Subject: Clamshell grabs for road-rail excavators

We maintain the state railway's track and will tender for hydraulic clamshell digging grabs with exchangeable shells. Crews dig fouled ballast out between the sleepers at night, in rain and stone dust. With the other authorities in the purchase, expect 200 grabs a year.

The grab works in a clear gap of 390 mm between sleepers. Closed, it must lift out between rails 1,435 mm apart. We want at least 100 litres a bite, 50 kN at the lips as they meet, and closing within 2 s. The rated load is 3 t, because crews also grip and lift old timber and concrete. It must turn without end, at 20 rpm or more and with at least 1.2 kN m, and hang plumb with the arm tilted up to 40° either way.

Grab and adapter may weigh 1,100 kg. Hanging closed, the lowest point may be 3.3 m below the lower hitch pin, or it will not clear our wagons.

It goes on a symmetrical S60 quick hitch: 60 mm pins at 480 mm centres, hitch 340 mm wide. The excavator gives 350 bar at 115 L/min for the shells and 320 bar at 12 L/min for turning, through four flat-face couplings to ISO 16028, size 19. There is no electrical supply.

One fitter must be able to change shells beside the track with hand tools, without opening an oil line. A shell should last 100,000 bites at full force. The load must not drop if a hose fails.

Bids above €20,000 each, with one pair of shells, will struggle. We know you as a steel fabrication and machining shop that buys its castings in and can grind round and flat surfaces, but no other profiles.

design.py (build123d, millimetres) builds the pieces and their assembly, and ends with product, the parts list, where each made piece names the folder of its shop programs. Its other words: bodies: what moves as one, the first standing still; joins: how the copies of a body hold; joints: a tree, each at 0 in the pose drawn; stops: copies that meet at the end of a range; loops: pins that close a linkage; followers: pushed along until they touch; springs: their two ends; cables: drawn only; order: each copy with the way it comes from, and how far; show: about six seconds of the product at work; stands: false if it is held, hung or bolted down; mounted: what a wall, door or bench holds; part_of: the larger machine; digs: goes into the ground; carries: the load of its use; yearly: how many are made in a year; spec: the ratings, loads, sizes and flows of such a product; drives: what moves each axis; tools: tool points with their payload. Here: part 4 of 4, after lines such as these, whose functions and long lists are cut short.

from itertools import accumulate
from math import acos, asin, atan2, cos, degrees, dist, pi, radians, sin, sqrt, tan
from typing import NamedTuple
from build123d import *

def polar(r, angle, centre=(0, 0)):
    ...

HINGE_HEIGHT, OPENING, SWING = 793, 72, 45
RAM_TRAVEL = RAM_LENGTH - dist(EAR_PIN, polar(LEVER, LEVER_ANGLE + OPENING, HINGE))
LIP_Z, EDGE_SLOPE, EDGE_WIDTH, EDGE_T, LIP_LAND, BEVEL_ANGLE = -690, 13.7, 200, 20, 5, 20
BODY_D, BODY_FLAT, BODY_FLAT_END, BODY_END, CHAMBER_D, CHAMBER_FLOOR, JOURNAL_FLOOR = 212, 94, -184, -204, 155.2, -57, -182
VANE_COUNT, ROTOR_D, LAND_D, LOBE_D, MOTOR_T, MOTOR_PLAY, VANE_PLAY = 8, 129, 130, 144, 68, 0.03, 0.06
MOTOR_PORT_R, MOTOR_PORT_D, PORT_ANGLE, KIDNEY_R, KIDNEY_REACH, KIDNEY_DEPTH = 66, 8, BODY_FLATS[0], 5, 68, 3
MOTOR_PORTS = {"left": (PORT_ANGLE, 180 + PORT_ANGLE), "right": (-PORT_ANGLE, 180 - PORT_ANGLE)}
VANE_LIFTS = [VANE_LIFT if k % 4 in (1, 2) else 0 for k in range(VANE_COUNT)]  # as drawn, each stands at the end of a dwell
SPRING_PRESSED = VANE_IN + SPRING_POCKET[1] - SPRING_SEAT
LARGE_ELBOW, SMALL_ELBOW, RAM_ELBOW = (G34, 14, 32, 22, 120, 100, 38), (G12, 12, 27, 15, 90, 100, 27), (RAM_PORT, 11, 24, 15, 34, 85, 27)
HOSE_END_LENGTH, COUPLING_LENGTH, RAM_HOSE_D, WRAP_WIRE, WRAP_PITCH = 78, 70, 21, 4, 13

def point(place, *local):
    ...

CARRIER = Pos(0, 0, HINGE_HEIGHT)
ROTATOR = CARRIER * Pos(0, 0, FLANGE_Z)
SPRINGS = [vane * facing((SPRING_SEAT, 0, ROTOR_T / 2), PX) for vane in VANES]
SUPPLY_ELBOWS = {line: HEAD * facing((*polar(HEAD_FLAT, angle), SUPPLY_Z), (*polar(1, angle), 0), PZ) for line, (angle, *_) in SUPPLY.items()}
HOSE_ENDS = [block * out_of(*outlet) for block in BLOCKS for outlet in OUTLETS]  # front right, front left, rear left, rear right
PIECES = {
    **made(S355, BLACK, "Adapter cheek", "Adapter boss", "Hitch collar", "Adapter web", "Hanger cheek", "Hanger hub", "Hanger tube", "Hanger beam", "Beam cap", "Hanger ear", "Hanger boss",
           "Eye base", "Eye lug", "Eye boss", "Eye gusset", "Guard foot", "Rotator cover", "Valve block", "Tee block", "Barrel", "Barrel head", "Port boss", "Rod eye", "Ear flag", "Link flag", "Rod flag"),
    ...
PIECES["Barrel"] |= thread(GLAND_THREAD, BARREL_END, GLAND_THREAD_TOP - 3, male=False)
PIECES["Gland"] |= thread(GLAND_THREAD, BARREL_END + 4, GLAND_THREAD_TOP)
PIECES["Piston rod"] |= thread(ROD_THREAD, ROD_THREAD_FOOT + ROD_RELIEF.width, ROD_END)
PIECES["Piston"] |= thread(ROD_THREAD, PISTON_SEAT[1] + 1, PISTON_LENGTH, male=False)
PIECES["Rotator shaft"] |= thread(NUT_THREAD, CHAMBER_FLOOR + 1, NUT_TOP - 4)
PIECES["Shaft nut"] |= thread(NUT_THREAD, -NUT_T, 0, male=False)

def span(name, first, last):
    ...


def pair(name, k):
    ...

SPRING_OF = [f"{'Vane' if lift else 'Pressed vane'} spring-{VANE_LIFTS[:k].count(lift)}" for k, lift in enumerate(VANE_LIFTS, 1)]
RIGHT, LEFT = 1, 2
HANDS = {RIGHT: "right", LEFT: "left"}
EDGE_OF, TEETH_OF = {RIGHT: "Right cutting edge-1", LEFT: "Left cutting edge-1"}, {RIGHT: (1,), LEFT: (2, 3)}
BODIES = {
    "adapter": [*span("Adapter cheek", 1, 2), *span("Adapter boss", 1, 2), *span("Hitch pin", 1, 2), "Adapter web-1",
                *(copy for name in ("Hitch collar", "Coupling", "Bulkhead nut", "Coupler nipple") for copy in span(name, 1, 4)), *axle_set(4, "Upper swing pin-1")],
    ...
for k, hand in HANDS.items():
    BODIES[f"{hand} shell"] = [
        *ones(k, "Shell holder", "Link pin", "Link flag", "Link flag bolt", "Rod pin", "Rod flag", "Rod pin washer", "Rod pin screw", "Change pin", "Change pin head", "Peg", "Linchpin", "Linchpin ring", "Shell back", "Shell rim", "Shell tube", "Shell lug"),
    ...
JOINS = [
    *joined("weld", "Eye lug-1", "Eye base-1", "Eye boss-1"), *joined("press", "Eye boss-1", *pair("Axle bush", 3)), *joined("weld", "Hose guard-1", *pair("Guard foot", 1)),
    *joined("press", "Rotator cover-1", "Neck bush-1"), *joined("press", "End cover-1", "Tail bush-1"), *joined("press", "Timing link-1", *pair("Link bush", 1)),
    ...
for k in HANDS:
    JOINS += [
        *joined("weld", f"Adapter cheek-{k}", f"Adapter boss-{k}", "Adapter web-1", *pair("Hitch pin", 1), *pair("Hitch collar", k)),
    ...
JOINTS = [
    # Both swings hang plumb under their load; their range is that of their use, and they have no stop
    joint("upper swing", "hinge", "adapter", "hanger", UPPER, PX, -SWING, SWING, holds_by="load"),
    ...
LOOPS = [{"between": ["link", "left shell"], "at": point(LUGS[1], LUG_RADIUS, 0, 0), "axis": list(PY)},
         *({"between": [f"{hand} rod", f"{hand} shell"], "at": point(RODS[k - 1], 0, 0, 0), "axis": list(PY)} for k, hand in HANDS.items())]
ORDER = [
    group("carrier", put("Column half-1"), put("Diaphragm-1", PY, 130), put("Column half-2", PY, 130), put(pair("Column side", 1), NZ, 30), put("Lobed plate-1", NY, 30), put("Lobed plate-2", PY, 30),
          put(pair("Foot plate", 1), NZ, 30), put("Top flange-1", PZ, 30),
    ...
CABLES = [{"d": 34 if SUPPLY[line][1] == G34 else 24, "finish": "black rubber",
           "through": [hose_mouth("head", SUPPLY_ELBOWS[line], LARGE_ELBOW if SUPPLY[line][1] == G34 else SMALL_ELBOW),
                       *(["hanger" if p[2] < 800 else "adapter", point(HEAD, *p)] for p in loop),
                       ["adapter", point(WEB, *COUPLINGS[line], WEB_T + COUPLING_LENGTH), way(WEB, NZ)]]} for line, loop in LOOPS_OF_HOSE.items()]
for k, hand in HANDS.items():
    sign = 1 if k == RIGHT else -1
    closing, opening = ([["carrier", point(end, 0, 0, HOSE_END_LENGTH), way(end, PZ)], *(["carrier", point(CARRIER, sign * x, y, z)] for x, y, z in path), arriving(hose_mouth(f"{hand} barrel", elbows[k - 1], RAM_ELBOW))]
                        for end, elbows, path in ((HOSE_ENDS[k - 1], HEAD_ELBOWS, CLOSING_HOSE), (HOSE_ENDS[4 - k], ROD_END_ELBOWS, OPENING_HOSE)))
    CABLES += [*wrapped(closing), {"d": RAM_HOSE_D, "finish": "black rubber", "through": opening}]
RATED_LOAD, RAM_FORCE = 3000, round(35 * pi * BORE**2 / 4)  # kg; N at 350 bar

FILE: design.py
product = {
    "name": "Hydraulic clamshell grab with exchangeable shells",
    "yearly": 200,
    "pieces": PIECES,
    "bodies": BODIES,
    "joins": JOINS,
    "joints": JOINTS,
    "loops": LOOPS,
    "stops": [{"joint": "right shell", "at": OPENING, "between": ["Shell holder-1", "Stop-1"]}, {"joint": "right shell", "at": 0, "between": [EDGE_OF[RIGHT], EDGE_OF[LEFT]]}],
    "followers": [{"joint": f"vane {k}", "between": [f"Vane-{k}", "Cam ring-1"], "toward": 1} for k in range(1, VANE_COUNT + 1)],
    "springs": [{"copy": copy, "from": ["head", point(place, 0, 0, 0)], "to": [f"vane {k}", point(place, 0, 0, SPRING_PRESSED + lift)]} for k, (copy, place, lift) in enumerate(zip(SPRING_OF, SPRINGS, VANE_LIFTS), 1)],
    "drives": [{"joint": "rotator", "by": ["Cam ring-1", "Rotor-1"], "rated": 1400, "peak": 1600, "speed": 140},  # 410 cm3 a turn give 2090 N m at every angle at 320 bar, less the friction of tips and seals
               # One axis: both rams push in parallel through the timing link, and the check valve is their brake; listed at the right ram
               {"joint": "right ram", "by": ["Barrel-1", "Piston-1"], "rated": 2 * RAM_FORCE, "peak": 2 * RAM_FORCE, "speed": 150, "brake": True}],
    "tools": [{"on": edge, "at": point(CARRIER, 0, 0, LIP_Z), "payload_kg": RATED_LOAD / 2} for edge in EDGE_OF.values()],  # each shell bears half
    "cables": CABLES,
    "order": ORDER,
    "show": [{"move": {"right ram": round(opened * RAM_TRAVEL, 1), "rotator": turn, "lower swing": lower, "upper swing": upper}, "seconds": seconds}
             for opened, turn, lower, upper, seconds in ((0.99, 0, 0, 0, 1.3), (0.99, 90, 15, 0, 1.1), (0.005, 90, 0, 0, 1.5), (0.005, 190, 0, -15, 1.1), (0.8, 190, 0, 0, 1))],
    "carries": [{"on": pair("Shell back", 1), "newtons": 10 * RATED_LOAD}],
    "stands": False,
    "mounted": pair("Hitch pin", 1),
    "part_of": "road-rail excavator",
    "digs": [*span("Tooth", 1, 3), *EDGE_OF.values()],
    "spec": {
        "grams": 817000,
        "flows": [{"of": "hydraulic oil", "bar": 350, "bore": 9, "in": point(SUPPLY_ELBOWS[line], LARGE_ELBOW[5] - 30, 0, LARGE_ELBOW[4]), "out": point(end, 0, 0, HOSE_END_LENGTH - 30)}
                  for line, end in (("close", HOSE_ENDS[0]), ("open", HOSE_ENDS[3]))]
                 + [{"of": "hydraulic oil", "bar": 320, "bore": 5, "in": point(SUPPLY_ELBOWS[line], SMALL_ELBOW[5] - 30, 0, SMALL_ELBOW[4]), "out": point(ROTATOR, *polar(MOTOR_PORT_R, angles[0]), BODY_END + 3)}
                    for line, angles in MOTOR_PORTS.items()],
        "work": [{"drive": "right ram", "by": "fluid", "out": "right shell", "travel": OPENING - 1, "newtons": 18e6, "rated": RAM_FORCE}],
        "loads": [{"in": f"Barrel-{k}", "bar": 350} for k in HANDS],
    },
}
